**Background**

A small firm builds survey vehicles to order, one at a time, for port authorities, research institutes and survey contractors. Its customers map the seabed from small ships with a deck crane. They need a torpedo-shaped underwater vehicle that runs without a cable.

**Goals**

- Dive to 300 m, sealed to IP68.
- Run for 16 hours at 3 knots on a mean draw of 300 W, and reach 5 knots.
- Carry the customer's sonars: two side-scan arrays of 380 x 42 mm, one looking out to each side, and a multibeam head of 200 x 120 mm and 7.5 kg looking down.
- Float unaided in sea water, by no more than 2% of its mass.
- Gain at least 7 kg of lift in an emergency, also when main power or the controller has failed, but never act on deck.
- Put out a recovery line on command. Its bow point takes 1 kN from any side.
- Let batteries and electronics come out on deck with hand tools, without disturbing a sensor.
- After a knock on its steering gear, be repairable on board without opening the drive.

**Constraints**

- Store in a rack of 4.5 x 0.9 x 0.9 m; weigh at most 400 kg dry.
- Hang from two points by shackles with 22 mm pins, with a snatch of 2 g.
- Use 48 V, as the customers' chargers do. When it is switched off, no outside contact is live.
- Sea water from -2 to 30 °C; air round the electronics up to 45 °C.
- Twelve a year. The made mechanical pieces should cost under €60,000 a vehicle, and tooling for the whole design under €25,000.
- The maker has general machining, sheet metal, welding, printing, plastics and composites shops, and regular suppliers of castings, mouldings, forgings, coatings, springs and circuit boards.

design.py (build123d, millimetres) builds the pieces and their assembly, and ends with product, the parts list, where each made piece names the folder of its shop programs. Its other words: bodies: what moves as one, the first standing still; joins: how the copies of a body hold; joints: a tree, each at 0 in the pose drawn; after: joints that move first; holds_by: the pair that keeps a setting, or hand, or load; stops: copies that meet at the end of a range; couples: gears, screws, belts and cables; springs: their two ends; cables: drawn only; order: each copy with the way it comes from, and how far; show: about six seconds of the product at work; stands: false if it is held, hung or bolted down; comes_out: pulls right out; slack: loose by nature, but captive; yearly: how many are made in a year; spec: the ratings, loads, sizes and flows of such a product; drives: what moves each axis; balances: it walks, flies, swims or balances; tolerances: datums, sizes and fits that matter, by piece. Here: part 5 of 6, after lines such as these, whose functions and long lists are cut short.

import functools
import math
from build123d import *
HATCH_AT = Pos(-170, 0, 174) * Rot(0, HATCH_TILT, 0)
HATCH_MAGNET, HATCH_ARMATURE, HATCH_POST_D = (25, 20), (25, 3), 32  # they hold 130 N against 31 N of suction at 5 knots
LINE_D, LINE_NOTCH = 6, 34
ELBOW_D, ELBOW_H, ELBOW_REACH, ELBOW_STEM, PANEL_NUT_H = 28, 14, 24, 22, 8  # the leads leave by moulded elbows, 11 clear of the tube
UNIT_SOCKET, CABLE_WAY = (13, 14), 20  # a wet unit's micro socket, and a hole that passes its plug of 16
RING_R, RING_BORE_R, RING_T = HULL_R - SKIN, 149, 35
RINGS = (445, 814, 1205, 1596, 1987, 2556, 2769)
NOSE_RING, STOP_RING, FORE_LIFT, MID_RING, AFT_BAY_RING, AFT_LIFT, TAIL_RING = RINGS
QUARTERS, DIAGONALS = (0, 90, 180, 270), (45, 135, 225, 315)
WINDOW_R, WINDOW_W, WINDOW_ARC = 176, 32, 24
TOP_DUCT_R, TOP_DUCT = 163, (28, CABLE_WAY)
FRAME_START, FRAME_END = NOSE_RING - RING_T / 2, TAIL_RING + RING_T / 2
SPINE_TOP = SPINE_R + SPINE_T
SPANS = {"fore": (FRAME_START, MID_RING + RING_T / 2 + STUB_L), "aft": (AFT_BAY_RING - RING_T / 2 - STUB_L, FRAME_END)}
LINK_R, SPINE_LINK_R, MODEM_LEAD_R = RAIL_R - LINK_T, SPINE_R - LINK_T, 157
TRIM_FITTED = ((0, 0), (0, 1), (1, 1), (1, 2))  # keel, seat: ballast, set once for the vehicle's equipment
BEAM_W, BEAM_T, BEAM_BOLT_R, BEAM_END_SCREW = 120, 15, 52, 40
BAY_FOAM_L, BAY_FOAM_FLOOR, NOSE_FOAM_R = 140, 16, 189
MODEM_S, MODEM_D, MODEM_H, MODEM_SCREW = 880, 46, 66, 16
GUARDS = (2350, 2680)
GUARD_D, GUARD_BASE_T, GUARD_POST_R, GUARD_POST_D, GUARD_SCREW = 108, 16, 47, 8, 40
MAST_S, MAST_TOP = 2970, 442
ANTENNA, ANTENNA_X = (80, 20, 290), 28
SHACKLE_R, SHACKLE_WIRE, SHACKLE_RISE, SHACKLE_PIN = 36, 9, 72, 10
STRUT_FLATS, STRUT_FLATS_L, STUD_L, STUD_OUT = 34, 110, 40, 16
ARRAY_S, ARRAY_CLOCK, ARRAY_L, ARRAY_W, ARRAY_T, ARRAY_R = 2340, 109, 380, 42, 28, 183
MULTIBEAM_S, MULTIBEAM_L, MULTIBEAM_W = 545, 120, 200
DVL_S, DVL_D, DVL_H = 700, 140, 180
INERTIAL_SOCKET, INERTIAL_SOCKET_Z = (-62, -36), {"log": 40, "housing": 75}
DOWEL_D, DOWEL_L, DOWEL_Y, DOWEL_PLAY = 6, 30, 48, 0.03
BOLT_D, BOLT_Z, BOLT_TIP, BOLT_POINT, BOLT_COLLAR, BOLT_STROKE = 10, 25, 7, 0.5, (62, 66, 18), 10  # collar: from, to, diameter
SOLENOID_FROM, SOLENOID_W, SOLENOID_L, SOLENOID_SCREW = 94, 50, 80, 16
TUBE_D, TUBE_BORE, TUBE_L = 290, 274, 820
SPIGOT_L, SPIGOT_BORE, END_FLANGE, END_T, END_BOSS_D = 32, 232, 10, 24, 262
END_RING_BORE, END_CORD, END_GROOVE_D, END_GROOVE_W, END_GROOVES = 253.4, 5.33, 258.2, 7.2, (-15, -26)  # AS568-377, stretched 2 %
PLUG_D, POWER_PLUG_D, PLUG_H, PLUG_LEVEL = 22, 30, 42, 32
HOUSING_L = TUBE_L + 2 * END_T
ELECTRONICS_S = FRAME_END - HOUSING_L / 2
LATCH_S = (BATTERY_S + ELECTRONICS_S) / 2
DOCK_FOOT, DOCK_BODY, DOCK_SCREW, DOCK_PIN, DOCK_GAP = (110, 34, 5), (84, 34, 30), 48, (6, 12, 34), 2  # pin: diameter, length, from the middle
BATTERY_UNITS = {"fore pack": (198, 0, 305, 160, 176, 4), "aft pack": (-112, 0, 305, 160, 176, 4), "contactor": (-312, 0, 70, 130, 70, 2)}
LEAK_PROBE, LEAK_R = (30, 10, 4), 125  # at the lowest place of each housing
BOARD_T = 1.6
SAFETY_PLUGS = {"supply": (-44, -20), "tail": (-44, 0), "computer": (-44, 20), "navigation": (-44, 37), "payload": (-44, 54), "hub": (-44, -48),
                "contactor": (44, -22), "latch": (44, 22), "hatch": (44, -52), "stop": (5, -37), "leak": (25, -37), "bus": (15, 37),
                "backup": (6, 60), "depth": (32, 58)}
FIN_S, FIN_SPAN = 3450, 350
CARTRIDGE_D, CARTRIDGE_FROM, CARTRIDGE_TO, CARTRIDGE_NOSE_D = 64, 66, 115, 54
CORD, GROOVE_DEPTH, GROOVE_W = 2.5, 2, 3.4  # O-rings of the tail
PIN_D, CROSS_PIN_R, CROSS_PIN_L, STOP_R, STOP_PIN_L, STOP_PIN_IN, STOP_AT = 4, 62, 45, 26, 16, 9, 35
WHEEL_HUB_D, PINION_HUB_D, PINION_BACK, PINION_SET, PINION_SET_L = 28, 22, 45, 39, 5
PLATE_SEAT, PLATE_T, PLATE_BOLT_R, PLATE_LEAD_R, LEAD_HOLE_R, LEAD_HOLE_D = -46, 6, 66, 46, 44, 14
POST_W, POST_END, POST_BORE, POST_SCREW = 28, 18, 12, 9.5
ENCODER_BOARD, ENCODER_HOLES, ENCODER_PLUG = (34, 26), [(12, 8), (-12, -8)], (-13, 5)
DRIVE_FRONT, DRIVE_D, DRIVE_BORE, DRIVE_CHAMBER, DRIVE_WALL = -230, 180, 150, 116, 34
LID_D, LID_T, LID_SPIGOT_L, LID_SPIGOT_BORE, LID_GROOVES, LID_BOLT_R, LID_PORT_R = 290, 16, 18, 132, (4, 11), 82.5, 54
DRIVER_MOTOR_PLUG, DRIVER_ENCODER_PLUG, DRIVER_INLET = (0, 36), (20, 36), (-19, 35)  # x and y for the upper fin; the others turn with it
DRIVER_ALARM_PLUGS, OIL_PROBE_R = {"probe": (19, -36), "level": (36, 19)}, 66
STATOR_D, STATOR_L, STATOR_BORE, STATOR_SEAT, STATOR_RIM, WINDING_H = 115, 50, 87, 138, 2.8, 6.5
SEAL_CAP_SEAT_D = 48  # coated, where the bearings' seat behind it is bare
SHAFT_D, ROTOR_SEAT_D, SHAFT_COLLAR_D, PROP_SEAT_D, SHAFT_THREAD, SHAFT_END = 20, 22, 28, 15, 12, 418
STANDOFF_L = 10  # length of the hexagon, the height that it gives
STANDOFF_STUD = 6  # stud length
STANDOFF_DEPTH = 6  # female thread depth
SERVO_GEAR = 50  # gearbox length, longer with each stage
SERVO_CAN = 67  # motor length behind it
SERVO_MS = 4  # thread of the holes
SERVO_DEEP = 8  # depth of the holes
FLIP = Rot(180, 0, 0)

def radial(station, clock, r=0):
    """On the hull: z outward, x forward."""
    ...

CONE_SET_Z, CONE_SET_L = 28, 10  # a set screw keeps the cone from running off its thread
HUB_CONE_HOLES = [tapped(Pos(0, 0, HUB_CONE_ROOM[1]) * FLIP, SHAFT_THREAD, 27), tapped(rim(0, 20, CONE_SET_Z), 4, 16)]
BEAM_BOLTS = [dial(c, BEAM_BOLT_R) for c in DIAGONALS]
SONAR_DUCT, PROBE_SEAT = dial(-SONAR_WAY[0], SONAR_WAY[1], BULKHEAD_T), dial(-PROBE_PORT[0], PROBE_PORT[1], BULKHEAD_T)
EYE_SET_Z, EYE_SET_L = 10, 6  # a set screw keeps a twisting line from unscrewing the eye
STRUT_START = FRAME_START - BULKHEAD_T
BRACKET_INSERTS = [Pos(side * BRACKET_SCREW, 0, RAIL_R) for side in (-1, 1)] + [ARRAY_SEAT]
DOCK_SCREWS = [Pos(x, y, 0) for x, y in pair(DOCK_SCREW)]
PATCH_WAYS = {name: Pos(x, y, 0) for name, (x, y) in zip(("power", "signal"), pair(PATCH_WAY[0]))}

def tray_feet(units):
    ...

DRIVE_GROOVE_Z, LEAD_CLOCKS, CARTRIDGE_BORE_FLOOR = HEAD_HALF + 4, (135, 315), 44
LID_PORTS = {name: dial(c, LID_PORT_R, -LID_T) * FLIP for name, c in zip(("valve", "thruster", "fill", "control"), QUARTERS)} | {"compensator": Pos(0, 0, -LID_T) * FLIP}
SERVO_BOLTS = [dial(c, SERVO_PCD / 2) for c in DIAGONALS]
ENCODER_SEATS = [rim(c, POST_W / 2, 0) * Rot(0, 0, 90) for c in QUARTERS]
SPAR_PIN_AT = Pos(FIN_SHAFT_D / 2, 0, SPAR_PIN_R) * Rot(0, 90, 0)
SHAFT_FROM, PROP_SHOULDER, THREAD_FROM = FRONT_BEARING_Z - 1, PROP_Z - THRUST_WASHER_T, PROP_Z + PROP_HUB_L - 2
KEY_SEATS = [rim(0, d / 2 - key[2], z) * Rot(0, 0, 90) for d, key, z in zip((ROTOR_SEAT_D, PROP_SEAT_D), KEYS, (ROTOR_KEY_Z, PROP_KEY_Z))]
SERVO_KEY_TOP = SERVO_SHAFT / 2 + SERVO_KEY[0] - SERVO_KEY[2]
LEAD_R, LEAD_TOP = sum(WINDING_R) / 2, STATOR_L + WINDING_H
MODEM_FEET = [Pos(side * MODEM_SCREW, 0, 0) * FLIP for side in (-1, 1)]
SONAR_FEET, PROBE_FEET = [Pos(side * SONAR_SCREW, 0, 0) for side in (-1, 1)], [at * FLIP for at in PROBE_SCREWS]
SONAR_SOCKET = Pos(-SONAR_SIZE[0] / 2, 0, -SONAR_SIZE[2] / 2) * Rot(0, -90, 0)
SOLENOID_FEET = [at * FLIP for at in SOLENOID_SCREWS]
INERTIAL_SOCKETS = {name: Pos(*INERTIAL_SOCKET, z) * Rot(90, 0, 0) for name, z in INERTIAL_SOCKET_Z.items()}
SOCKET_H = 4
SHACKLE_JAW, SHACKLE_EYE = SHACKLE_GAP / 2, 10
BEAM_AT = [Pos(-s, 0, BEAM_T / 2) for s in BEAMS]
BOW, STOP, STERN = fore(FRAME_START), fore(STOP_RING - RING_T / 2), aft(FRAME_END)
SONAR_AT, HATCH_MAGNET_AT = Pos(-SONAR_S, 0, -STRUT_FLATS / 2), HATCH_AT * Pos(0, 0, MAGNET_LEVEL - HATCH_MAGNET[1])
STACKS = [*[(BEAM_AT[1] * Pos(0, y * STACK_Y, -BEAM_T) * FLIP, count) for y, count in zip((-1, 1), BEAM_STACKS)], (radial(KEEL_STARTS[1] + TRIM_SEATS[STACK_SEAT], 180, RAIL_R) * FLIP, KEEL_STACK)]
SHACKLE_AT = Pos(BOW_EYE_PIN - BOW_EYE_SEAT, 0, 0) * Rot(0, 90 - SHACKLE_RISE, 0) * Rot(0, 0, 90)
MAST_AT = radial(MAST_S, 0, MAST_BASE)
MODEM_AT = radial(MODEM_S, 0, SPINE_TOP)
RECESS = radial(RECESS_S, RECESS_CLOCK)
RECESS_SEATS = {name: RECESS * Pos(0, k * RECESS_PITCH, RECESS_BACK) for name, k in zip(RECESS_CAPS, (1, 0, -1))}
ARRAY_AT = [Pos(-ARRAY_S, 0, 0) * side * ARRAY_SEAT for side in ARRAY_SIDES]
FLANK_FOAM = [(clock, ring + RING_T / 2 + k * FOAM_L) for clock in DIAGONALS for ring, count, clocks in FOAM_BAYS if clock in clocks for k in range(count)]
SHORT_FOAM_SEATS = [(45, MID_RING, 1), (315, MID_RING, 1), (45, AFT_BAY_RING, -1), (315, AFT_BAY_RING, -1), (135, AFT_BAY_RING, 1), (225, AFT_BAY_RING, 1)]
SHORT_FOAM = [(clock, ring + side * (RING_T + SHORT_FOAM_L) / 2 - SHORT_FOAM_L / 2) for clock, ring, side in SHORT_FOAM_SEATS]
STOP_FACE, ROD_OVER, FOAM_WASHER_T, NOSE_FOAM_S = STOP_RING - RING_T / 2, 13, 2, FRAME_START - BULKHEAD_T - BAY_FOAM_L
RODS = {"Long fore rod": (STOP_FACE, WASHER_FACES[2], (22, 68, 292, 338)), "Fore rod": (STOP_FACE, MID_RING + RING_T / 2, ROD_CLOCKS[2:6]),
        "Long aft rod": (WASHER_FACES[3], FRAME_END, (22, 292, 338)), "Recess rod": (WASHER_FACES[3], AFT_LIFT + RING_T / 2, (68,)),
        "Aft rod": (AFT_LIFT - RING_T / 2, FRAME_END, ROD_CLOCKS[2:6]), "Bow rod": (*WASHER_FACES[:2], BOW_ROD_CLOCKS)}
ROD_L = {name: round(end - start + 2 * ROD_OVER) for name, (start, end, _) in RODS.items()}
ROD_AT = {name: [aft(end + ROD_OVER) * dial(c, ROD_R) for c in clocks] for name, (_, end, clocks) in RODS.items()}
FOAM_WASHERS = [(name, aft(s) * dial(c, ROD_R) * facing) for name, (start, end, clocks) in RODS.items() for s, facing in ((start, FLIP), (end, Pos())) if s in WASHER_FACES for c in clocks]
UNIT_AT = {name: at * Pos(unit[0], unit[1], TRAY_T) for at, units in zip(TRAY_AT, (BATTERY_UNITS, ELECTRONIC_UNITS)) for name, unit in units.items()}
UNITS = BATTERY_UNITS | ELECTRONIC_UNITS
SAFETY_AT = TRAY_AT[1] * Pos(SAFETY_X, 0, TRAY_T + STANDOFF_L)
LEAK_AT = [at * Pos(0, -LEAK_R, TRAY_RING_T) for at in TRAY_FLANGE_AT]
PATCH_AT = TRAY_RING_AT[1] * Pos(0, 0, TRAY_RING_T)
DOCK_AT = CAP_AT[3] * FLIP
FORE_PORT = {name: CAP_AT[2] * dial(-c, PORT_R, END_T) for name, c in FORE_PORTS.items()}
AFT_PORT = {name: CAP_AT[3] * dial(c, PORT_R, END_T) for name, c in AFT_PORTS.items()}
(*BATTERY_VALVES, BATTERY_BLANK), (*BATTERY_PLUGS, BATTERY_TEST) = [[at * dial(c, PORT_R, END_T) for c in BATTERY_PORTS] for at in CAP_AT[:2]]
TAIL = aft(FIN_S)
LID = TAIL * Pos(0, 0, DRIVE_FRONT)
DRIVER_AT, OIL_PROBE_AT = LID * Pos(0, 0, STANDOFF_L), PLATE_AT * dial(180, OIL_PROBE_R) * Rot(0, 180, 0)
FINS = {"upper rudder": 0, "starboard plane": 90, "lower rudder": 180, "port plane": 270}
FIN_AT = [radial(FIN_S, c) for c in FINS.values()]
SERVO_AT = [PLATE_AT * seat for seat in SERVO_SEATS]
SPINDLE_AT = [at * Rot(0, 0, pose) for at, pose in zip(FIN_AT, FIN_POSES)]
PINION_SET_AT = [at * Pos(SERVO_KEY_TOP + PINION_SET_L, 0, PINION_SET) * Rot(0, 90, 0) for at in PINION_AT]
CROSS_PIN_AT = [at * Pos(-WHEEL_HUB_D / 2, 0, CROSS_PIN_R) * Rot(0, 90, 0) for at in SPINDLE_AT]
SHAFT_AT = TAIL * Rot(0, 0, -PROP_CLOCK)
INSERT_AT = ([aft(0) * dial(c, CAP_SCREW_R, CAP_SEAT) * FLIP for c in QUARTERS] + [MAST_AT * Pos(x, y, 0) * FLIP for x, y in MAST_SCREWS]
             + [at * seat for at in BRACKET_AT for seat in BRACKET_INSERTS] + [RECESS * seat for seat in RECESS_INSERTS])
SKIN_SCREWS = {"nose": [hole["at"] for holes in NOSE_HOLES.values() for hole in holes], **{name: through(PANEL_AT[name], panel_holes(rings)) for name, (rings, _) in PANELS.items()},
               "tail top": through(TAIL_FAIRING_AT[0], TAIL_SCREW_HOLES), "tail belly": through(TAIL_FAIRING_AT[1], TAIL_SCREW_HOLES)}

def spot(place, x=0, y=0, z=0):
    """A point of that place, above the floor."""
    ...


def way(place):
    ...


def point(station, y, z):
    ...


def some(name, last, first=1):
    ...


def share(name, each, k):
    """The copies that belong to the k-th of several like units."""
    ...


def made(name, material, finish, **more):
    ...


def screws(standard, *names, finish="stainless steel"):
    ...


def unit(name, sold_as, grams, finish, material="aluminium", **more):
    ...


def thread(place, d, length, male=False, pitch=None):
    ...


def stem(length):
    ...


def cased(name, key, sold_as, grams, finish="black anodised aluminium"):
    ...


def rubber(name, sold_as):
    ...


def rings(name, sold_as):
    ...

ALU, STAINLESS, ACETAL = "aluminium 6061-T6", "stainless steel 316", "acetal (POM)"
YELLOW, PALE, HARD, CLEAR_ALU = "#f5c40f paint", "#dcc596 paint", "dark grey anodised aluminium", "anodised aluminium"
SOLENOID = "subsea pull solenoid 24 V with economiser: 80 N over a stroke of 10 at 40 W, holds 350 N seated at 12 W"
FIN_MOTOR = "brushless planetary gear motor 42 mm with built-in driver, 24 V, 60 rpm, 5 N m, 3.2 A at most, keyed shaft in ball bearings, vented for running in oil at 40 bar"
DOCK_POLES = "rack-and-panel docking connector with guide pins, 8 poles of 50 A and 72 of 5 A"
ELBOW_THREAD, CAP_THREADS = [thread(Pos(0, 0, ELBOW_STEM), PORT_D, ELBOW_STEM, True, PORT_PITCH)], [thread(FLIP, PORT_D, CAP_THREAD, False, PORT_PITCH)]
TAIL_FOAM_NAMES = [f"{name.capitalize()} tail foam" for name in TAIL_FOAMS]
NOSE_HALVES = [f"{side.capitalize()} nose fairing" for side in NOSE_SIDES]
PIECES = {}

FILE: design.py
for entry in [
    *[made(name, "ASA", YELLOW) for name in (*NOSE_HALVES, "Fore top panel", "Aft top panel", "Fore belly panel", "Aft belly panel", "Tail top fairing", "Tail belly fairing")],
    made("Nose cap", "PA12", PALE), made("Line hatch", "PA12", PALE), made("Mast", "PA12", "#9e1028 paint"), made("Service recess", "PA12", YELLOW),
    made("Top fin", "PA12", "#f0d25a paint", folder="fin"), made("Fin", "PA12", "#f1e8b8 paint"),
    *[made(name, "PA12", "black plastic") for name in ("Bow ring", "Line locker", "Array bracket", "Encoder post", "Propeller")],
    made("Ring liner", "phenolic laminate", "brown plastic"),
    *[made(name, ACETAL, "black plastic") for name in ("Tray ring", "Weight guide", "Latch block")],
    *[made(name, ALU, CLEAR_ALU) for name in ("Ring frame", "Fore spine", "Aft spine", "Fore side rail", "Aft side rail", "Bay link", "Keel rail", "Tail rail", "Mast rail",
                                              "Sensor beam", "Latch beam", "Bulkhead", "Bow bulkhead")],
    *[made(name, ALU, HARD) for name in ("Pressure tube", "Battery cap", "Connector cap", "Tail housing", "Tail lid", "Fin cartridge", "Motor housing", "Seal cap", "Guard base", "Bow strut")],
    made("Hub cone", ACETAL, "black plastic", threads=[thread(h["at"], h["tap"], h["tap_depth"]) for h in HUB_CONE_HOLES]),
    *[made(name, ALU, "aluminium") for name in ("Servo plate", "Tray flange", "Plug bracket", "Rotor hub", "Bearing spacer")],
    made("Battery tray", "aluminium 5052-H32", "aluminium"), made("Electronics tray", "aluminium 5052-H32", "aluminium"),
    *[made(name, STAINLESS, "stainless steel") for name in ("Long guard post", "Short guard post", "Guard ring", "Bow eye")], made("Latch bolt", STAINLESS, "black ptfe"),
    *[made(name, STAINLESS, "stainless steel") for name in ("Fin shaft", "Thrust washer")],
    made("Propeller shaft", STAINLESS, "stainless steel", threads=[thread(Pos(0, 0, SHAFT_END), SHAFT_THREAD, SHAFT_END - THREAD_FROM - 4, True)]),
    *[made(name, "titanium grade 2", "titanium") for name in ("Lifting eye", "Fin spar")], made("Latch spring", "stainless steel 304", "stainless steel"),
    *[made(name, "mild steel S235", "grey paint") for name in ("Trim weight", "Trim plate")], made("Drop weight", "mild steel S235", YELLOW),
    *[made(name, "foam", "#e08a3c foam") for name in ("Flank foam", "Short foam", "Bay foam", "Arch foam", "Nose foam", "Cheek foam", "Crown foam", "Hatch float", *TAIL_FOAM_NAMES)],
    *[made(name, "FR4", "green") for name in ("Safety board", "Fin driver board", "Fin encoder board")],
    # Screws that clamp plastic have a nylon patch; all others without a lock nut, and the solenoid's plunger, go in with thread lock, which also keeps
    # the sea out of the aluminium threads. Neither is drawn
    screws("ISO10642 M6x20", "Skin screw", finish=YELLOW), screws("ISO10642 M6x20", "Bracket screw", "Recess screw"),
    screws("ISO10642 M6x25", "Guard base screw", "Trim screw", "Beam screw", "Latch beam screw", "Hanger screw"), screws(f"ISO2338 {DOWEL_D}x{DOWEL_L}", "Sensor dowel"),
    screws("ISO10642 M8x25", "Side rail screw", "Side link screw", "Keel screw", "Tail rail screw"), screws("ISO10642 M8x35", "Spine screw", "Spine link screw"), screws("ISO10642 M8x60", "Bow bolt"),
    screws("ISO10642 M8x30", "Bulkhead screw"), screws("ISO10642 M6x40", "Keel stack screw"), screws("ISO4017 M6x50", "Beam stack screw"), screws("ISO4762 M6x40", "Tail foam screw"), screws("ISO4762 M6x45", "Sonar screw"),
    screws("ISO10642 M10x30", "Lifting eye screw", "Strut screw"), screws("ISO10642 M5x25", "Guard post screw"), screws("ISO10642 M5x25", "Fin screw", finish="black"),
    screws("ISO10642 M5x16", "Seal cap screw"), screws("ISO7380 M5x12", "Guard ring screw"),
    screws("ISO4762 M6x25", "Nose cap screw", "Array screw", "Inertial unit screw", "Sensor screw", "Anode screw", "Solenoid screw", "Cap screw", "Motor housing screw"),
    screws("ISO4762 M6x30", "Mast screw", "Modem screw", "Lid screw", "Guide screw"), screws("ISO4762 M6x50", "Latch block screw"),
    screws("ISO4762 M8x25", "Housing bolt"), screws("ISO4762 M8x30", "Tail bolt"), screws("ISO4762 M5x20", "Tray flange screw"),
    screws("ISO4762 M5x16", "Tray screw", "Plug bracket screw", "Servo plate screw", "Cartridge screw"), screws("ISO4762 M5x12", "Unit screw", "Dock socket screw"), screws("ISO4762 M4x12", "Fin motor screw"),
    screws("ISO4762 M3x6", "Board screw"), screws(f"ISO4026 M4x{PINION_SET_L}", "Pinion set screw"), screws(f"ISO4026 M4x{CONE_SET_L}", "Cone set screw"), screws(f"ISO4026 M5x{EYE_SET_L}", "Eye set screw"),
    screws("TAPPING 2.9x13", "Encoder post screw"), screws("TAPPING 2.2x6.5", "Encoder screw"),
    screws("ISO7040 M8", "Bow nut", "Fore rod nut", "Aft rod nut"), screws("ISO7040 M12", "Propeller nut"), screws("ISO7089 M6", "Nose cap washer"),
    screws("ISO7040 M6", "Stack nut"), screws("ISO4035 M16x1.5", "Panel nut"), screws("INSERT M6x10", "Insert"), screws(f"ROD M16x{STUD_L}", "Eye stud"),
    *[unit(name, f"hardened dowel pin {PIN_D} m6 x {length}, steel, ISO 8734", grams, "ground steel", "hardened steel, 60 HRC")
      for name, length, grams in (("Cross pin", CROSS_PIN_L, 4.4), ("Stop pin", STOP_PIN_L, 1.6))],
    *[screws(f"ROD M8x{length}", name) for name, length in ROD_L.items()],
    unit("Propeller washer", "thick washer DIN 7349 M12, stainless A4", 27, "stainless steel", STAINLESS),
    *[unit(name, "large washer ISO 7093 M6, stainless A4", 2.8, "stainless steel", STAINLESS) for name in ("Latch block washer", "Tail foam washer")],
    unit("Spar pin", "slotted spring pin ISO 8752 4 x 18, heavy duty, stainless A4", 1.05, "stainless steel", STAINLESS),
    unit("Foam washer", "large washer ISO 7093 M8, stainless A4", 6, "stainless steel", STAINLESS),
    unit("Standoff", "male-female hexagon standoff M3 x 10 + 6, 5.5 across flats, brass", 2.23, "brass", "brass",
         threads=[thread(Pos(0, 0, -0.75), 3, STANDOFF_STUD - 0.75, True), thread(Pos(0, 0, STANDOFF_L), 3, STANDOFF_DEPTH)]),
    {"Encoder magnet": {"bought": "MAGNET 6x3", "finish": "nickel"}},
    unit("Hatch magnet", "subsea holding magnet 25 x 20 that is energised to release, with ejector pin, potted, 24 V 6 W, holds 130 N", 75, "black plastic", "steel and epoxy"),
    unit("Hatch armature", "armature plate 25 x 3 for a holding magnet, sealed in epoxy", 12, "black plastic", "steel and epoxy"),
    rubber("Cap O-ring", f"ORING {END_RING_BORE}x{END_CORD}"),
    *[rubber(name, f"ORING {d - 2 * GROOVE_DEPTH}x{CORD}") for name, d in
      (("Lid O-ring", DRIVE_BORE), ("Cartridge O-ring", CARTRIDGE_D), ("Motor O-ring", STATOR_D), ("Seal cap O-ring", SEAL_CAP_SEAT_D))],
    unit("Fin shaft seal", "rotary shaft seal 18 x 47 x 7, type A, nbr, stainless spring", 18, "black rubber", "rubber NBR"),
    unit("Propeller shaft seal", "rotary shaft seal 19 x 35 x 7, type A, nbr, stainless spring", 9, "black rubber", "rubber NBR"),
    rings("Fin bearing", "BEARING 6004"), rings("Front bearing", "BEARING 6204"),
    *[unit(f"Thrust bearing {side} ring", "angular contact ball bearing 7204, 20 x 47 x 14", grams, "steel", "steel") for side, grams in (("outer", 78), ("inner", 30))],
    unit("Fin circlip", "bore circlip DIN 472 42 x 1.75, groove 44.5 x 1.85", 5.4, "blackened spring steel", "spring steel"),
    unit("Rotor circlip", "shaft circlip DIN 471 22 x 1.2, groove 21 x 1.3", 1.5, "blackened spring steel", "spring steel"),
    unit("Thrust circlip", "shaft circlip DIN 471 20 x 1.2, groove 19 x 1.3", 1.3, "blackened spring steel", "spring steel"),
    unit("Rotor key", "parallel key DIN6885 A 6 x 6 x 36, stainless A4", 9.8, "stainless steel", STAINLESS),
    unit("Propeller key", "parallel key DIN6885 A 5 x 5 x 40, stainless A4", 7.6, "stainless steel", STAINLESS),
    unit("Bevel wheel", "straight bevel gear, module 2, 30 teeth, hardened, bore 15", 180, "steel", "case-hardening steel 16MnCr5"),
    unit("Bevel pinion", "straight bevel gear, module 2, 15 teeth, hardened, bore 10 with keyway 3", 65, "steel", "case-hardening steel 16MnCr5",
         threads=[thread(Pos(PINION_HUB_D / 2, 0, PINION_SET) * Rot(0, 90, 0), 4, PINION_HUB_D / 2 - SERVO_KEY_TOP)]),
    unit("Fin motor", FIN_MOTOR, 690, "steel", "steel and zinc", threads=[thread(at, SERVO_MS, SERVO_DEEP) for at in SERVO_BOLTS]),
    unit("Cable bush", "snap bush for a 14 mm hole in a 6 mm plate, nylon", 0.5, "black plastic", "PA6"),
    unit("Fin motor shaft", FIN_MOTOR, 24, "steel", "steel C45"),
    unit("Thruster stator", "frameless torque motor 115 x 50, bore 72, 48 V, 8.2 N m, wound for 1000 rpm, Hall sensors", 1472, "copper", "laminated silicon steel"),
    unit("Thruster rotor", "frameless torque motor 115 x 50, bore 72, 48 V, 8.2 N m, wound for 1000 rpm, Hall sensors", 683, "nickel", "steel ring with neodymium magnets"),
    unit("Oil compensator", "spring-loaded rolling-diaphragm oil compensator, 0.6 l, 0.3 bar, on a stainless neck, with relief valve and low-level switch", 1150, "black plastic", ACETAL, threads=stem(LID_T)),
    *[unit(name, "screw plug M16 x 1.5 with O-ring", 40, "stainless steel", STAINLESS, threads=stem(LID_T - 2)) for name in ("Fill plug", "Blanking plug")],
    unit("Fill valve", "self-sealing test-point coupling M16 x 1.5 with O-ring, spring check valve and sealing cap, stainless", 85, "stainless steel", STAINLESS, threads=stem(LID_T - 2)),
    unit("Wet connector", "wet-mate bulkhead connector M16 x 1.5 with O-ring and keyed plug, straight or right-angle, 300 bar", 75, "black rubber", "titanium and neoprene", threads=stem(END_T)),
    unit("Power connector", "wet-mate bulkhead power connector M16 x 1.5 with O-ring and keyed straight plug, 4 poles, 50 A, 100 bar", 140, "black rubber", "titanium and neoprene", threads=stem(END_T)),
    unit("Dock socket", f"socket of a {DOCK_POLES}", 140, "black plastic", "PA6"),
    unit("Dock plug", f"floating plug of a {DOCK_POLES}", 110, "black plastic", "PA6", threads=[thread(at * FLIP, 5, 10) for at in DOCK_SCREWS]),
    unit("Vent valve", "pressure relief valve and vacuum test port M16 x 1.5 with O-ring", 90, "stainless steel", STAINLESS, threads=stem(END_T)),
    unit("Pressure switch", "subsea absolute pressure switch, closes above 1.25 bar, proof 60 bar, 30 V 4 A, M16 x 1.5 with O-ring", 110, "stainless steel", STAINLESS, threads=stem(END_T)),
    *[unit(name, f"{sold_as}, rear mounting, with moulded right-angle lead", grams, "black rubber", "titanium and polyurethane", threads=ELBOW_THREAD) for name, sold_as, grams in (
        ("Charge socket", "wet-mate charging socket 60 V 20 A, 2 poles, with a sealed magnetic switch for the enable loop that closes only under a seated plug", 70), ("Stop switch", "subsea magnetic emergency stop switch 24 V 1 A", 50),
        ("Data socket", "wet-mate Ethernet socket", 50))],
    unit("Run plug", "wet-mate sealing plug with locking sleeve and magnet: seals the charge pair and works the socket's magnetic switch", 25, "white plastic", ACETAL, threads=CAP_THREADS),
    unit("Stop knob", "latching knob with magnet, of a subsea emergency stop switch", 30, "black plastic", ACETAL, threads=CAP_THREADS),
    unit("Data cap", "locking cap of a wet-mate Ethernet socket", 10, "#8a2440 plastic", ACETAL, threads=CAP_THREADS),
    unit("Anode", "zinc disc anode 40 x 14", 120, "zinc", "zinc"),
    unit("Antenna", "potted mast module: GNSS receiver, Iridium and UHF modems with their antennas, 24 V 8 W, RS-485", 600, "black plastic", "epoxy"),
    unit("Acoustic modem", "subsea acoustic modem transducer 18 to 34 kHz, 25 W", 300, "black rubber", "polyurethane", threads=[thread(at, 6, 14) for at in MODEM_FEET]),
    unit("Strobe", "subsea strobe and radio beacon with backup cell", 380, "white plastic", "polycarbonate", threads=stem(GUARD_BASE_T)),
    unit("Transponder", "subsea USBL transponder head", 400, "black rubber", "polyurethane", threads=stem(GUARD_BASE_T)),
    unit("Side-scan array", "subsea side-scan sonar array 450 kHz, potted", 1100, "black rubber", "polyurethane"),
    unit("Multibeam sonar", "subsea multibeam echo sounder head 400 kHz, 24 V 40 W", 7500, "black rubber", threads=[thread(at, 6, 14) for at in BEAM_BOLTS]),
    unit("Doppler log", "subsea Doppler velocity log 600 kHz with altimeter, 24 V 5 W", 3900, "#27408b plastic", threads=[thread(at, 6, 14) for at in BEAM_BOLTS]),
    unit("Inertial unit", "subsea fibre-optic inertial navigation unit in a case for 300 m, 24 V 18 W", 4900, "black anodised aluminium"),
    unit("Obstacle sonar", "subsea forward-looking multibeam obstacle sonar 720 kHz, 90 x 20 deg, 24 V 10 W", 435, "black anodised aluminium", threads=[thread(at, 6, 14) for at in SONAR_FEET]),
    unit("Water probe", "subsea conductivity, temperature and depth probe, 0 to 40 bar, 24 V 1 W", 850, "black plastic", ACETAL, threads=[thread(at, 6, 16) for at in PROBE_FEET]),
    unit("Solenoid", SOLENOID, 1300, "stainless steel", STAINLESS, threads=[thread(at, 6, 12) for at in SOLENOID_FEET]),
    unit("Solenoid plunger", SOLENOID, 40, "stainless steel", STAINLESS,
         threads=[thread(Pos(0, 0, BOLT_COLLAR[1]), 5, 8, True)]),
    unit("Shackle", "wide bow shackle, pin 10, jaw 20, bow 63, stainless A4", 160, "stainless steel", STAINLESS, threads=[thread(Pos(-SHACKLE_JAW, 0, 0) * Rot(0, 90, 0), SHACKLE_PIN, SHACKLE_EYE)]),
    unit("Shackle pin", "screw pin M10 of a bow shackle, stainless A4", 32, "stainless steel", STAINLESS,
         threads=[thread(Pos(0, 0, -2 * SHACKLE_JAW - SHACKLE_EYE), SHACKLE_PIN, SHACKLE_EYE, True)]),
    cased("Battery pack", "fore pack", "lithium-ion battery pack 48 V 62.5 Ah, 3000 Wh, with protection (BMS) on RS-485, output switch with enable input, thermistor and 40 A fuse", 21000, "blue plastic"),
    cased("Contactor", "contactor", "main contactor 48 V 50 A with precharge, fuse and a fused 15 A tap, coil 24 V", 700, "grey plastic"),
    cased("Backup battery", "backup", "primary lithium battery 27 V 5 Ah with protection, thermistor and 3 A fuse", 600, "blue plastic"),
    cased("Payload computer", "payload", "payload computer with sonar processor and storage, 24 V 35 W", 1400),
    cased("Vehicle computer", "computer", "Linux vehicle computer with serial ports, 24 V 15 W", 500),
    cased("Network hub", "switch", "Ethernet switch, 5 ports, 24 V 3 W", 160),
    cased("Converter", "converter", "DC-DC converter 48 V to 24 V 20 A", 400, "aluminium"),
    cased("Thruster driver", "drive", "three-phase servo drive 48 V, 30 A and 60 A peak, with Hall inputs and RS-485", 420),
    unit("Leak probe", "leak probe, self-adhesive", 3, "white plastic", "ABS"),
]:
    PIECES |= entry

FIN_COPIES = ["Top fin-1", *some("Fin", 3)]
BODIES = {"hull": []}
for k, name in enumerate(FINS, 1):
    BODIES[name] = [FIN_COPIES[k - 1], *[f"{piece}-{k}" for piece in ("Fin shaft", "Fin spar", "Spar pin", "Bevel wheel", "Cross pin", "Encoder magnet", "Fin screw")], *share("Fin bearing inner ring", 2, k)]
    BODIES[f"{name} pinion"] = [f"{piece}-{k}" for piece in ("Fin motor shaft", "Bevel pinion", "Pinion set screw")]
BODIES["propeller"] = [*[f"{piece}-1" for piece in ("Propeller shaft", "Thruster rotor", "Rotor hub", "Rotor circlip", "Thrust circlip", "Front bearing inner ring", "Propeller",
                                                    "Thrust washer", "Propeller washer", "Propeller nut", "Hub cone", "Cone set screw", "Rotor key", "Propeller key")],
                      *some("Thrust bearing inner ring", 2)]
BODIES |= {"latch": ["Latch bolt-1", "Solenoid plunger-1"], "drop weight": ["Drop weight-1"], "shackle": ["Shackle-1", "Shackle pin-1"]}

INSERT_HOSTS = ["Bow ring-1"] * 4 + ["Mast-1"] * 4 + [copy for copy in some("Array bracket", 4) for _ in BRACKET_INSERTS] + ["Service recess-1"] * 2
JOINS = [
    # PA12 is bonded to the skin with elastic polyurethane, whose thicker bead isn't drawn
    *[[copy, f"{half}-1", "glue"] for copy in ("Bow ring-1", "Line locker-1") for half in NOSE_HALVES], [*[f"{half}-1" for half in NOSE_HALVES], "glue"],
    ["Antenna-1", "Mast-1", "glue"], ["Crown foam-1", "Bay link-1", "glue"], ["Hatch magnet-1", "Line locker-1", "glue"], *[[copy, "Nose foam-1", "glue"] for copy in some("Cheek foam", 2)],
    *[[copy, f"Sensor beam-{k}", "press"] for k in (1, 2) for copy in share("Sensor dowel", 2, k)],
    *[[copy, "Line hatch-1", "glue"] for copy in ("Hatch armature-1", "Hatch float-1")], ["Hatch armature-1", "Hatch magnet-1", "magnet"],
    *[[f"Leak probe-{k}", host, "glue"] for k, host in enumerate((*some("Tray flange", 2), "Servo plate-1"), 1)],
    *[[f"Short foam-{k}", f"Ring frame-{RINGS.index(ring) + 1}", "glue"] for k, (clock, ring, _) in enumerate(SHORT_FOAM_SEATS, 1) if 90 < clock < 270],
    *[[f"Insert-{k}", host, "press"] for k, host in enumerate(INSERT_HOSTS, 1)],  # knurled, and melted in
    *[[f"Ring liner-{k}", f"Ring frame-{k}", "glue"] for k in range(1, len(RINGS) + 1)],
    *[[ring, cap, "snap"] for k, cap in enumerate((*some("Battery cap", 2), *some("Connector cap", 2)), 1) for ring in share("Cap O-ring", 2, k)],  # stretched into their grooves
    *[[clip, "Propeller shaft-1", "snap"] for clip in ("Rotor circlip-1", "Thrust circlip-1")],
    *[[copy, "Servo plate-1", "press"] for copy in some("Cable bush", 2)],  # they snap in by barbs that aren't drawn
    ["Thruster stator-1", "Motor housing-1", "glue"], ["Thruster rotor-1", "Rotor hub-1", "glue"], ["Propeller shaft seal-1", "Seal cap-1", "press"],
    *[[copy, "Propeller shaft-1", "press"] for copy in ("Front bearing inner ring-1", *some("Thrust bearing inner ring", 2), "Rotor key-1", "Propeller key-1")],
]
for k in range(1, len(FINS) + 1):
    JOINS += [[copy, f"Fin cartridge-{k}", "press"] for copy in (*share("Stop pin", 2, k), f"Fin shaft seal-{k}")]
    JOINS += [[f"Fin circlip-{k}", f"Fin cartridge-{k}", "snap"]] + [[f"Spar pin-{k}", f"{host}-{k}", "press"] for host in ("Fin shaft", "Fin spar")]
    JOINS += [[copy, f"Fin shaft-{k}", "press"] for copy in (*share("Fin bearing inner ring", 2, k), f"Cross pin-{k}")] + [[f"Encoder magnet-{k}", f"Fin shaft-{k}", "glue"]]


# ---------------------------------------------------------------- cables
def lead(d, finish, *corners):
    """A cable along straight runs, with bends of 3.5 diameters."""
    runs = [(b - a).normalized() for a, b in zip(corners, corners[1:])]
    path = [(corners[0], runs[0])]
    for before, corner, after, into, out in zip(corners, corners[1:], corners[2:], runs, runs[1:]):
        back = min(max(3.5 * d * math.tan(math.radians(into.get_angle(out)) / 2), 2 * d), 0.98 * (corner - path[-1][0]).length, 0.98 * (after - corner).length)
        path += [(corner - into * back, into), (corner + out * back, out)]
    path.append((corners[-1], runs[-1]))
    return {"d": d, "finish": finish, "through": [["hull", [round(v, 2) for v in p], [round(v, 4) for v in heading]] for p, heading in path]}


def wet(d, plug, *corners):
    """From the side of a right-angle plug."""
    middle = spot(plug, z=PLUG_LEVEL)
    return lead(d, "black rubber", middle + (corners[0] - middle).normalized() * PLUG_D / 2, *corners)


def duct(station, clock, lane=0):
    return spot(radial(station, clock, WINDOW_R), y=lane)


def socket(name, y=0):
    return spot(UNIT_AT[name], 0, y, UNITS[name][4] + SOCKET_H)


def safety(name):
    return spot(SAFETY_AT, *SAFETY_PLUGS[name], BOARD_T)


def dry(d, finish, plug, end, level):
    """From a connector of the front cap, over the units on the tray, down to a socket."""
    start, top = spot(plug, z=-END_T), FIN_SPAN + level
    if start.Z > FIN_SPAN + 40 and abs(end.X - start.X) > 150:
        rise = [spot(plug, z=-END_T - 50), Vector(spot(plug, z=-END_T - 110).X, end.Y, top)]
    else:
        rise = [spot(plug, z=-END_T - 60), Vector(spot(plug, z=-END_T - 60).X, end.Y, top)]
    return lead(d, finish, start, *rise, Vector(end.X, end.Y, top), end)


def pigtail(d, finish, plug, lane=0):
    """From a connector of the aft cap into the side of the docking socket."""
    (length, width, height), seat = DOCK_BODY, (DOCK_AT.inverse() * plug).position
    x, y, level = seat.X + lane, seat.Y, height - 7
    reach = min(length / 2 / abs(x), width / 2 / max(abs(y), 1))
    return lead(d, finish, spot(DOCK_AT, x, y), spot(DOCK_AT, x, y, level), spot(DOCK_AT, reach * x, reach * y, level))


def harness(d, finish, name, end, level, *last):
    """From the docking plug, over the units on the tray, down to a socket or on to the front cap."""
    start = spot(PATCH_AT * PATCH_WAYS[name])
    return lead(d, finish, start, start + Vector(35, 0, 0), Vector(start.X + 130, end.Y, FIN_SPAN + level), Vector(end.X, end.Y, FIN_SPAN + level), *(last or [end]))


def jumper(d, finish, a, b, level):
    return lead(d, finish, a, Vector(a.X, a.Y, FIN_SPAN + level), Vector(b.X, b.Y, FIN_SPAN + level), b)


def leak_lead(probe, *ends):
    """Along the flange, round the tray's tab and up."""
    return lead(2, GREY, *[spot(probe, -x, y, 2) for x, y in ((LEAK_PROBE[0] / 2, 0), (51, 4), (64, 20), (64, ends[0].Z - spot(probe).Z))], *ends)


def plug_in(at):
    """The end of a wet unit's socket."""
    return spot(at, z=-UNIT_SOCKET[1])


def in_tail(clock, x, y, z):
    return spot(TAIL * Rot(0, 0, -clock), x, y, z)

BAY_LEVEL, STERN_LEVEL = ELECTRONICS_S - HOUSING_L / 2 - PLUG_LEVEL, FRAME_END + PLUG_LEVEL
BOW_TURN, BOARD_TOP, STEM_END = NOSE_RING + RING_T / 2 + 10, DRIVE_FRONT + STANDOFF_L + BOARD_T, DRIVE_FRONT - LID_T + END_T
SERVO_BACK, SIGNAL_STEM = -SERVO_GEAR - SERVO_CAN - 2, spot(BATTERY_PLUGS[1], z=-END_T)
RED, GREY, ORANGE = "red plastic", "grey plastic", "orange plastic"
FRONT_LEADS = (("probe", socket("computer", 25)), ("probe", socket("payload", -30)), ("multibeam", socket("payload", 20)), ("sonar", socket("computer", 10)), ("inertial", socket("switch", -4)),
               ("latch", safety("latch")), ("latch", safety("hatch")), ("battery", safety("contactor")), ("modem", socket("computer", -5)), ("switch", safety("depth")))
AFT_LEADS = (("stop", safety("stop")), ("data", socket("switch", -12)), ("starboard array", socket("payload", -10)), ("port array", socket("payload", 5)),
             ("mast", socket("computer", -10)), ("transponder", socket("computer", -18)), ("strobe", socket("computer", -28)))
INERTIAL_PLUGS, BEHIND_BEAM = {name: BEAM_AT[1] * at for name, at in INERTIAL_SOCKETS.items()}, DVL_S + BEAM_W / 2 + 8
ENABLE_STEM = FORE_PORT["battery"] * Pos(0, 0, -END_T)
# Supply rails. Each cable is drawn as one round body for all its cores, and its ties to the rods are left out
#   On and off: the run plug's magnet closes a sealed switch in the charge socket, and with it the enable loop of both packs (orange, 2 x 0.25 mm2, 1 mA from their own standby supply). The loop runs through
#     the charge lead, the docking connector and the battery housing's signal lead. With the plug out, or any of these parted, both packs' output switches are open:
#     no 48 V leaves a pack, and the open charge pins are dead. The charger's plug has the same magnet.
#   48 V drive line, 40 A in 6 mm2: two packs, through their fuses and the contactor, to the thruster driver; 21 A at rated torque, 36 A at peak.
#   48 V hotel line, 15 A in 2.5 mm2: a fused tap ahead of the contactor, to the converter and the charge socket.
#   24 V, 20 A in 4 mm2: converter to the safety board. Each of its outputs has a fuse and a lead of 1.5 or 0.75 mm2 of its own: fins 10 A, payload computer 7.5 A,
#     vehicle computer 5 A, inertial unit 2 A, network hub 2 A, weight latch and the board's logic 3 A, stop switch with contactor and hatch 3 A.
#   27 V, 2 A in 0.75 mm2: backup battery to the safety board, for the weight's solenoid alone.
#   5 V, 0.1 A: made on the safety board and on the fin driver board, which feeds the four encoders.
# Thruster: thruster driver, thruster lead of 3 x 4 mm2; its Hall sensors: control lead. The driver takes its orders from the vehicle computer.
# Fin motors: four fused outputs of the fin driver board, control lead (24 V and RS-485). Fin encoders, the tail's leak probe and the compensator's switch: inputs of that board.
# Weight solenoid, hatch magnet and contactor coil: switched outputs of the safety board. Both housings' leak probes: one input of that board.
# The solenoid is fed from the 24 V or the backup battery, through the pressure switch. Under water it pulls on command, or when the controller or its supply has failed.
# The battery housing's signal lead has eight cores: enable loop, contactor coil, leak probe, and the bus of the packs' monitors.
# The stop switch opens the contactor and the fins' 24 V switch, so it cuts every drive; computers and beacons stay on until the run plug is pulled.
# Doppler log: inertial unit, which is on the network. Multibeam and side-scan: payload computer, which also listens to the water probe.
# Water probe with its depth cell, obstacle sonar, beacons, modem and mast module: vehicle computer.
# Each of these takes its 24 V through its lead from the unit that reads it. No radio frequency passes a connector.
# Wet leads have a plug at both ends, and are threaded by the smaller one; those of the service recess are moulded to its sockets and switch.
# All that cross the section joint are unplugged at the electronics housing's front cap.
CABLES = [
    wet(6, FORE_PORT["probe"], duct(BAY_LEVEL, 135, 5), duct(BOW_TURN, 135, 5), spot(BOW * PROBE_SEAT, z=STRUT_START - BOW_TURN), plug_in(BOW * PROBE_SEAT)),
    *[wet(d, FORE_PORT[name], duct(BAY_LEVEL, 225, lane), duct(BOW_TURN, 225, lane), spot(BOW * SONAR_DUCT, side, 0, STRUT_START - BOW_TURN), spot(BOW * SONAR_DUCT, side, 0, BAY_FOAM_L + 30), *ends)
      for d, name, lane, side, ends in ((6, "sonar", 4, -3.5, [spot(SONAR_AT * SONAR_SOCKET, z=45), spot(SONAR_AT * SONAR_SOCKET, z=UNIT_SOCKET[1])]),
                                        (5, "latch", 11, 3.5, [point(235, 50, 20), spot(HATCH_MAGNET_AT, z=-50), plug_in(HATCH_MAGNET_AT)]))],
    wet(8, FORE_PORT["multibeam"], duct(BAY_LEVEL, 225, -5), duct(STOP_FACE - 52, 225, -5), point(650, 82, -90), point(MULTIBEAM_S + MULTIBEAM_L / 2, 82, -90)),
    wet(6, FORE_PORT["inertial"], duct(BAY_LEVEL, 135, -5), duct(BEHIND_BEAM, 135, -5), point(BEHIND_BEAM, -120, BEAM_T / 2 + INERTIAL_SOCKET_Z["housing"]),
        spot(INERTIAL_PLUGS["housing"], z=UNIT_SOCKET[1])),
    lead(6, "black rubber", spot(INERTIAL_PLUGS["log"], z=UNIT_SOCKET[1]), point(BEHIND_BEAM, -105, BEAM_T / 2 + INERTIAL_SOCKET_Z["log"]), point(BEHIND_BEAM, -105, -90),
         point(DVL_S, -105, -90), point(DVL_S, 8 - DVL_D / 2, -90)),
    wet(6, FORE_PORT["modem"], point(BAY_LEVEL, 0, MODEM_LEAD_R), point(MODEM_S, 0, MODEM_LEAD_R), plug_in(MODEM_AT)),
    wet(5, FORE_PORT["latch"], point(BAY_LEVEL, 115, 28), point(LATCH_S + SOLENOID_W / 2, 115, 28)),
    *[lead(d, "black rubber", spot(plug, z=PLUG_H), spot(FORE_PORT[name], z=PLUG_H)) for d, plug, name in zip((15, 8), BATTERY_PLUGS, ("power", "battery"))],
    *[wet(5, AFT_PORT[name], point(STERN_LEVEL, 46 * side, 112), point(STERN_LEVEL, 46 * side, TOP_DUCT_R), point(STERN_LEVEL, 3.5 * side, TOP_DUCT_R),
          point(s, 3.5 * side, TOP_DUCT_R), point(s, 3.5 * side, SPINE_TOP - UNIT_SOCKET[1])) for name, side, s in zip(("strobe", "transponder"), (-1, 1), GUARDS)],
    *[wet(d, AFT_PORT[name], *via, duct(STERN_LEVEL, 45, lane), duct(TAIL_RING - 32, 45, lane), *[spot(seat, -ELBOW_REACH - x, 0, -ELBOW_H / 2) for x in (16, 0)])
      for d, (name, seat), lane, via in zip((8, 5, 5), RECESS_SEATS.items(), (12, -8, -24), ([], [point(STERN_LEVEL, -104, 37)], [point(STERN_LEVEL, -115, -25), point(STERN_LEVEL, -115, 60)]))],
    *[wet(6, AFT_PORT[name], duct(STERN_LEVEL, clock), duct(ARRAY_S + 110, clock), spot(at, z=-26), spot(at)) for name, clock, at in zip(("starboard array", "port array"), (135, 225), ARRAY_AT)],
    *[lead(d, "black rubber", spot(AFT_PORT[name], z=PLUG_H), spot(AFT_PORT[name], z=3 * PLUG_H), spot(LID * LID_PORTS[name], z=3 * PLUG_H), spot(LID * LID_PORTS[name], z=PLUG_H))
      for d, name in ((13, "thruster"), (11, "control"))],
    wet(7, AFT_PORT["mast"], point(STERN_LEVEL, 0, 45), point(MAST_S - ANTENNA_X, 0, 45), plug_in(MAST_AT * Pos(ANTENNA_X, 0, 0))),
    # in the battery housing
    *[jumper(10, RED, socket(name, y), socket("contactor", y), 126) for name, y in (("fore pack", -10), ("aft pack", 10))],
    *[lead(d, finish, spot(plug, z=-END_T), Vector(socket("contactor").X, y, spot(plug).Z), socket("contactor", y)) for d, finish, plug, y in zip((13, 4), (RED, GREY), BATTERY_PLUGS, (-50, 50))],
    *[lead(3, finish, socket(name, y), socket(name, y) + Vector(0, 0, 14), Vector(SIGNAL_STEM.X + 120, y, socket(name).Z + 14), SIGNAL_STEM + Vector(60, 0, 0), SIGNAL_STEM)
      for name, finish, y in (("fore pack", GREY, 40), ("aft pack", GREY, 34), ("fore pack", ORANGE, 28), ("aft pack", ORANGE, 22))],
    leak_lead(LEAK_AT[0], SIGNAL_STEM + Vector(30, 0, 0), SIGNAL_STEM),
    # in the electronics housing
    dry(10, RED, FORE_PORT["power"], socket("drive", -15), 15), dry(7, RED, FORE_PORT["power"], socket("converter", -15), 0), dry(5, RED, FORE_PORT["inertial"], safety("navigation"), 36),
    *[dry(4, GREY, FORE_PORT[name], end, 40 + 4 * k) for k, (name, end) in enumerate(FRONT_LEADS)],
    *[pigtail(5, RED, AFT_PORT["thruster"], lane) for lane in (-5, 0, 5)], pigtail(6, RED, AFT_PORT["charge"]), pigtail(6, RED, AFT_PORT["control"]), pigtail(3, ORANGE, AFT_PORT["charge"], 5),
    *[pigtail(4, GREY, AFT_PORT[name]) for name, _ in AFT_LEADS],
    harness(9, RED, "power", socket("drive", 15), 105), harness(7, RED, "power", socket("converter", 0), 100), harness(6, RED, "power", safety("tail"), 30),
    *[harness(4, GREY, "signal", end, 50 + 5 * k) for k, (_, end) in enumerate(AFT_LEADS)], harness(3, GREY, "signal", socket("drive", 2), 90),
    harness(3, ORANGE, "signal", spot(ENABLE_STEM, z=-130), 85, spot(ENABLE_STEM, z=-60), spot(ENABLE_STEM)),
    jumper(3, GREY, socket("computer", 2), socket("drive", 26), 20), jumper(8, RED, socket("converter", 20), safety("supply"), -15),
    *[jumper(d, RED, safety(name), end, level) for d, name, end, level in ((5, "computer", socket("computer", 18), 10), (6, "payload", socket("payload", 45), 25),
                                                                        (4, "backup", socket("backup", 25), 32), (4, "hub", socket("switch", -18), -20))],
    jumper(3, GREY, safety("bus"), socket("computer", 32), 0), leak_lead(LEAK_AT[1], safety("leak") + Vector(0, 0, 45), safety("leak")),
    jumper(4, GREY, socket("computer", -34), socket("switch", 15), -5), jumper(4, GREY, socket("switch", 5), socket("payload", -48), 20),
    # in the tail drive
    *[lead(d, finish, spot(LID * LID_PORTS[name], z=-END_T), spot(LID * LID_PORTS[name], z=-END_T - 22), in_tail(clock, 0, r, -172), in_tail(clock, 0, r, STATOR_SEAT - LEAD_TOP - 2.5))
      for d, finish, name, clock, r in zip((9, 3), (RED, GREY), ("thruster", "control"), LEAD_CLOCKS, (PLATE_LEAD_R, LEAD_R - 2.3))],
    lead(6, RED, in_tail(270, 0, LID_PORT_R, STEM_END), in_tail(270, 0, LID_PORT_R, -192), in_tail(0, *DRIVER_INLET, -192), in_tail(0, *DRIVER_INLET, BOARD_TOP)),
    *[lead(4, RED, in_tail(c, *DRIVER_MOTOR_PLUG, BOARD_TOP), spot(at, z=SERVO_BACK)) for c, at in zip(QUARTERS, SERVO_AT)],
    lead(2, GREY, *[in_tail(0, *corner) for corner in ((0, 0, DRIVE_FRONT), (0, 0, DRIVE_FRONT + 6), (52, 19, DRIVE_FRONT + 6), (52, 19, -200),
                                                       (*DRIVER_ALARM_PLUGS["level"], -200), (*DRIVER_ALARM_PLUGS["level"], BOARD_TOP))]),
    lead(2, GREY, spot(OIL_PROBE_AT, z=LEAK_PROBE[2]), in_tail(180, 0, OIL_PROBE_R, -180), in_tail(0, *DRIVER_ALARM_PLUGS["probe"], -200), in_tail(0, *DRIVER_ALARM_PLUGS["probe"], BOARD_TOP)),
    *[lead(0.9, finish, *[corner + in_tail(c, core, 0, 0) - in_tail(c, 0, 0, 0) for corner in (
        in_tail(c, *DRIVER_ENCODER_PLUG, BOARD_TOP), in_tail(c, *DRIVER_ENCODER_PLUG, -200), in_tail(c, 0, 3, -186), in_tail(c, 0, 3, POST_END + 10),
        spot(TAIL * seat, -POST_END - 10, ENCODER_PLUG[1], BOARD_T + 1.4), spot(TAIL * seat, *ENCODER_PLUG, BOARD_T + 1.4))])
      for c, seat in zip(QUARTERS, ENCODER_SEATS) for core, finish in ((-1, RED), (0, GREY), (1, "black plastic"))],
    # the recovery line, from the shackle to the post of the hatch; the stowed turns are left out
    {"d": LINE_D, "finish": "white cord", "through": [["shackle", list(spot(SHACKLE_AT, z=74)), [-0.85, 0, 0.5]], ["hull", list(point(40, 0, 116)), [-0.85, 0, 0.5]],
                                                 *[["hull", list(spot(HATCH_AT, x, 0, z)), way(HATCH_AT * Rot(0, -90 - dive, 0))]
                                                        for x, z, dive in ((90, 1, -10), (58, -10, 15), (HATCH_POST_D / 2, -11.5, 0))]]},
]

# ---------------------------------------------------------------- order of assembly
AHEAD, ASTERN, ABOVE, BELOW, STARBOARD, PORT = [1, 0, 0], [-1, 0, 0], [0, 0, 1], [0, 0, -1], [0, -1, 0], [0, 1, 0]


def put(copies, side=None, travel=60):
    copies = [c if c[0] == "@" or c.rpartition("-")[2].isdigit() else f"{c}-1" for c in ([copies] if isinstance(copies, str) else copies)]
    return {"put": copies} | ({"from": side, "travel": travel} if side else {})


def each(copies, places, travel=40):
    """Every copy goes in along its own axis."""
    ways = {}
    for copy, at in zip(copies, places):
        ways.setdefault(tuple(way(at)), []).append(copy)
    return [put(group, list(side), travel) for side, group in ways.items()]


def aside(name, steps, side, travel):
    return [{"group": name, "steps": steps}, put(f"@{name}", side, travel)]


def bearing(name, k):
    return [f"{name} outer ring-{k}", f"{name} inner ring-{k}"]


def cap_steps(cap, k, side, inward, fittings):
    return [put(cap), *[put(ring, inward, 50) for ring in share("Cap O-ring", 2, k)], put([*fittings, f"Anode-{k + 4}"], side, 40), put(f"Anode screw-{k + 4}", side, 40)]


def tube_steps(k, cap, fittings, more=()):
    """A tube with the cap that stays on it, at the end away from the mid bay."""
    n, out, inward = ((1, AHEAD, ASTERN), (4, ASTERN, AHEAD))[k - 1]
    steps = [put(f"Pressure tube-{k}"), *aside(f"far cap {k}", [*cap_steps(cap, n, out, inward, fittings), *more], out, 60), put(share("Cap screw", 12, n), out)]
    return aside(f"housing {k}", steps, ASTERN, HOUSING_L + 60)


def drawer_steps(k, tray_steps, ring_steps, cap, fittings):
    """Tray and cap are wired in the open, and slide in from the mid bay."""
    n, out, inward = ((2, ASTERN, AHEAD), (3, AHEAD, ASTERN))[k - 1]
    near = [*cap_steps(cap, n, out, inward, fittings), put(f"Tray flange-{k}", inward), put([*share("Tray flange screw", 3, k), f"Leak probe-{k}"], inward)]
    steps = [*tray_steps, *aside(f"tray end {k}", ring_steps, inward, 60), put(share("Tray screw", 2, 2 * k), out, 25),
             *aside(f"near cap {k}", near, out, 80), put(share("Tray screw", 2, 2 * k - 1), inward, 25)]
    return [*aside(f"drawer {k}", steps, out, TUBE_L + 140), put(share("Cap screw", 12, n), out)]


def frame_steps(body, spine_steps):
    """Rings, side rails, liners, spine, lifting eye and keel of one body."""
    k, rings = list(SPANS).index(body) + 1, [n for n, s in enumerate(RINGS, 1) if SPANS[body][0] < s < SPANS[body][1]]
    rail, before, count = f"{body.capitalize()} side rail", 2 * (rings[0] - 1), 2 * len(rings)
    screws = some("Side rail screw", 2 * (before + count), 2 * before + 1)
    return [put(f"{rail}-1"), put([f"Ring frame-{n}" for n in rings], PORT), put(screws[:count], STARBOARD), put(f"{rail}-2", PORT), put(screws[count:], PORT),
            *[put(f"Ring liner-{n}", AHEAD) for n in rings], *aside(f"{body} spine", spine_steps, ABOVE, 160), put(some("Spine screw", before + count, before + 1), ABOVE),
            put(f"Lifting eye-{k}", ABOVE), put(share("Lifting eye screw", 4, k), ABOVE), *keel_steps(k)]


def foam_steps(body):
    return [put(f"{name}-{k}", way(Rot(clock, 0, 0)), 120) for name, blocks in (("Flank foam", FLANK_FOAM), ("Short foam", SHORT_FOAM))
            for k, (clock, s) in enumerate(blocks, 1) if (s < LATCH_S) == (body == "fore")]


def cartridge_steps(k):
    at = FIN_AT[k - 1]
    out, inward = way(at), way(at * FLIP)
    spindle = [put(f"Fin shaft-{k}"), put(f"Encoder magnet-{k}", inward, 10), put(bearing("Fin bearing", 2 * k - 1), inward, 70), put(f"Bearing spacer-{k}", out, 60),
               put(bearing("Fin bearing", 2 * k), out, 50)]
    steps = [put(f"Fin cartridge-{k}"), put(share("Stop pin", 2, k), inward, 20), put(f"Cartridge O-ring-{k}", inward, 30), *aside(f"fin spindle {k}", spindle, out, 110),
             put(f"Fin circlip-{k}", out, 40), put(f"Fin shaft seal-{k}", out, 40), put(f"Bevel wheel-{k}", inward, 60), put(f"Cross pin-{k}", way(CROSS_PIN_AT[k - 1]), 50)]
    return [*aside(f"fin cartridge {k}", steps, out, 90), put(share("Cartridge screw", 4, k), out, 25),
            put(f"Fin spar-{k}", out, 40), put(f"Spar pin-{k}", way(SPINDLE_AT[k - 1] * SPAR_PIN_AT), 25)]


def guard_steps(k, post, beacon):
    steps = [put(f"Guard base-{k}"), put(some(post, 4), ABOVE), put(share("Guard post screw", 4, k), BELOW), put(beacon, ABOVE, 130)]
    return [*aside(f"guard {k}", steps, ABOVE, 40), put(share("Guard base screw", 2, k), ABOVE, 140), put(f"Guard ring-{k}", ABOVE), put(share("Guard ring screw", 4, k), ABOVE)]


def beam_steps(k, sensor, *more):
    steps = [put(f"Sensor beam-{k}"), put(share("Sensor dowel", 2, k), ABOVE), put(sensor, BELOW), put(share("Hanger screw", 4, k), ABOVE), *more]
    return [*aside(f"sensor beam {k}", steps, BELOW, 360), put(share("Beam screw", 2, k), STARBOARD), put(share("Beam screw", 2, k + 2), PORT)]


def keel_steps(k):
    fitted = [n for n, (keel, _) in enumerate(TRIM_FITTED, 1) if keel == k - 1]
    weights = [step for n in fitted for step in (put(f"Trim weight-{n}", ABOVE), put(share("Trim screw", 2, n), BELOW))]
    stack = [put(some("Keel stack screw", 2), BELOW), *stack_steps(3, ABOVE)] if k == 2 else []
    return [*aside(f"keel {k}", [put(f"Keel rail-{k}"), *weights, *stack], BELOW, 80), put(share("Keel screw", 6, k), BELOW)]


def stack_steps(k, side):
    before = sum(count for _, count in STACKS[:k - 1])
    return [*[put(plate, side, 40) for plate in some("Trim plate", before + STACKS[k - 1][1], before + 1)], put(share("Stack nut", 2, k), side, 25)]


def skin_steps(name, copy, side, travel=500):
    before = sum(len(SKIN_SCREWS[other]) for other in list(SKIN_SCREWS)[:list(SKIN_SCREWS).index(name)])
    return [put(copy, side, travel), *each(some("Skin screw", before + len(SKIN_SCREWS[name]), before + 1), SKIN_SCREWS[name], 25)]


def rod_steps(name, side):
    before = sum(len(ROD_AT[other]) for other in list(RODS)[:list(RODS).index(name)])
    count = len(ROD_AT[name])
    washers = {f"Foam washer-{k}": at for k, (on, at) in enumerate(FOAM_WASHERS, 1) if on == name}
    return [put(some(name, count), side, ROD_L[name]), *each(washers, washers.values(), 20),
            put(some("Fore rod nut", before + count, before + 1), AHEAD, 15), put(some("Aft rod nut", before + count, before + 1), ASTERN, 15)]


BATTERY_STEPS = drawer_steps(1, [put("Battery tray"), put([*some("Battery pack", 2), "Contactor"], ABOVE), put(some("Unit screw", len(tray_feet(BATTERY_UNITS))), BELOW)],
                             [put("Tray ring-1")], "Battery cap-2", ["Power connector-1", "Wet connector-1", "Vent valve-3"])
ELECTRONICS_STEPS = drawer_steps(2, [
    put("Electronics tray"), put(["Backup battery", "Payload computer", "Vehicle computer", "Network hub", "Converter", "Thruster driver", *some("Standoff", 6)], ABOVE),
    put(some("Unit screw", len(tray_feet(UNITS)), len(tray_feet(BATTERY_UNITS)) + 1), BELOW), put("Safety board", ABOVE), put(some("Board screw", 6), ABOVE)],
    [put("Tray ring-2"), put("Plug bracket", AHEAD), put("Dock plug", ASTERN), put(some("Plug bracket screw", 4), AHEAD)],
    "Connector cap-1", ["Vent valve-4", "Blanking plug-3", "Pressure switch", "Power connector-2", *some("Wet connector", 8, 2)])
SERVO_STEPS = [
    put("Servo plate"), put([*some("Cable bush", 2), "Leak probe-3"], AHEAD), *[put([f"{part}-{k}" for part in ("Fin motor", "Fin motor shaft")], AHEAD) for k in range(1, 5)],
    put(some("Fin motor screw", 16), ASTERN), put(some("Bevel pinion", 4), ASTERN),
    *each(some("Pinion set screw", 4), PINION_SET_AT, 20), put("Encoder post", ASTERN, 80), put(some("Encoder post screw", 2), AHEAD, 140),
    *each(some("Fin encoder board", 4), FIN_AT), *each(some("Encoder screw", 8), [at for at in FIN_AT for _ in ENCODER_HOLES], 20)]
ROTOR_STEPS = [put("Propeller shaft"), put("Rotor key", way(SHAFT_AT * KEY_SEATS[0]), 20), put("Rotor hub", AHEAD, 110), put("Rotor circlip", AHEAD), put("Thruster rotor", AHEAD, 110),
               put(bearing("Front bearing", 1), AHEAD, 30)]
THRUSTER_STEPS = [
    put("Motor housing"), put("Thruster stator", AHEAD, 110), *aside("rotor", ROTOR_STEPS, AHEAD, 370), *[put(bearing("Thrust bearing", k), ASTERN, 170) for k in (1, 2)],
    put("Thrust circlip", ASTERN, 140), *aside("seal cap", [put("Seal cap"), put("Seal cap O-ring", AHEAD, 20), put("Propeller shaft seal", ASTERN, 20)], ASTERN, 140),
    put(some("Seal cap screw", 4), ASTERN)]
LID_STEPS = [put("Tail lid"), *[put(ring, ASTERN, 30) for ring in some("Lid O-ring", 2)], put(["Power connector-4", "Wet connector-18", "Fill plug", "Fill valve", *some("Anode", 4, 3)], AHEAD),
             put(some("Anode screw", 4, 3), AHEAD), put("Oil compensator", AHEAD), put(some("Standoff", 10, 7), ASTERN), put("Fin driver board", ASTERN), put(some("Board screw", 10, 7), ASTERN)]
TAIL_STEPS = [
    put("Tail housing"), *aside("servo core", SERVO_STEPS, AHEAD, 270), put(some("Servo plate screw", 4), AHEAD, 200), *[step for k in range(1, 5) for step in cartridge_steps(k)],
    put("Motor O-ring", ASTERN, 20), *aside("thruster", THRUSTER_STEPS, ASTERN, 40), put(some("Motor housing screw", 4), ASTERN),
    *aside("lid", LID_STEPS, AHEAD, 50), put(some("Lid screw", 8), AHEAD)]
LATCH_STEPS = [
    put("Latch beam"), put("Weight guide", BELOW), put(some("Guide screw", 4), ABOVE), put(["Latch block", *some("Anode", 2)], ABOVE), put(some("Latch block washer", 2), ABOVE),
    put([*some("Latch block screw", 2), *some("Anode screw", 2)], ABOVE),
    put("Latch bolt", PORT, 90), put("Latch spring", PORT), put(["Solenoid", "Solenoid plunger"], PORT, 80), put(some("Solenoid screw", 2), BELOW),
    put("Bay link-2", STARBOARD), put(share("Latch beam screw", 2, 1), STARBOARD), put("Bay link-3", PORT), put(share("Latch beam screw", 2, 2), PORT)]
STERN_STEPS = [
    put("Bulkhead-2"), *aside("mast", [put("Mast"), put([*share("Insert", 4, 2), "Antenna"], BELOW, 300), put("Mast rail", BELOW), put(some("Mast screw", 4), BELOW)], ASTERN, 40),
    put(some("Tail rail", 3), ASTERN), put(some("Tail rail screw", 8), AHEAD)]
BOW_STEPS = [put("Bow bulkhead"), put(["Bow strut", "Water probe"], AHEAD), put([*some("Strut screw", 4), *some("Sensor screw", 2)], ASTERN), put("Eye stud", AHEAD)]
NOSE_STEPS = [put(NOSE_HALVES[0]), put(NOSE_HALVES[1], PORT), put("Bow ring", ASTERN, 400), put(share("Insert", 4, 1), AHEAD), put("Line locker", way(HATCH_AT * FLIP), 60),
              put("Hatch magnet", way(HATCH_AT))]
RECESS_STEPS = [put("Service recess"), put(some("Insert", len(INSERT_AT), len(INSERT_AT) - 1), STARBOARD, 15), put(["Charge socket", "Stop switch", "Data socket"], way(RECESS * FLIP)),
                put(some("Panel nut", 3), way(RECESS), 30), put(["Stop knob", "Data cap"], way(RECESS), 30)]
FORE_BODY = [
    *frame_steps("fore", [put("Fore spine"), put("Acoustic modem", ABOVE), put(some("Modem screw", 2), BELOW)]),
    *tube_steps(1, "Battery cap-1", [*some("Vent valve", 2), "Blanking plug-1"]),
    put("Bulkhead-1") | {"path": [[30, 0, 0], [0, 0, -420]]}, put(share("Bulkhead screw", 8, 1), AHEAD), put(share("Housing bolt", 4, 1), AHEAD),
    *foam_steps("fore"), *rod_steps("Long fore rod", AHEAD), *rod_steps("Fore rod", AHEAD), *BATTERY_STEPS]
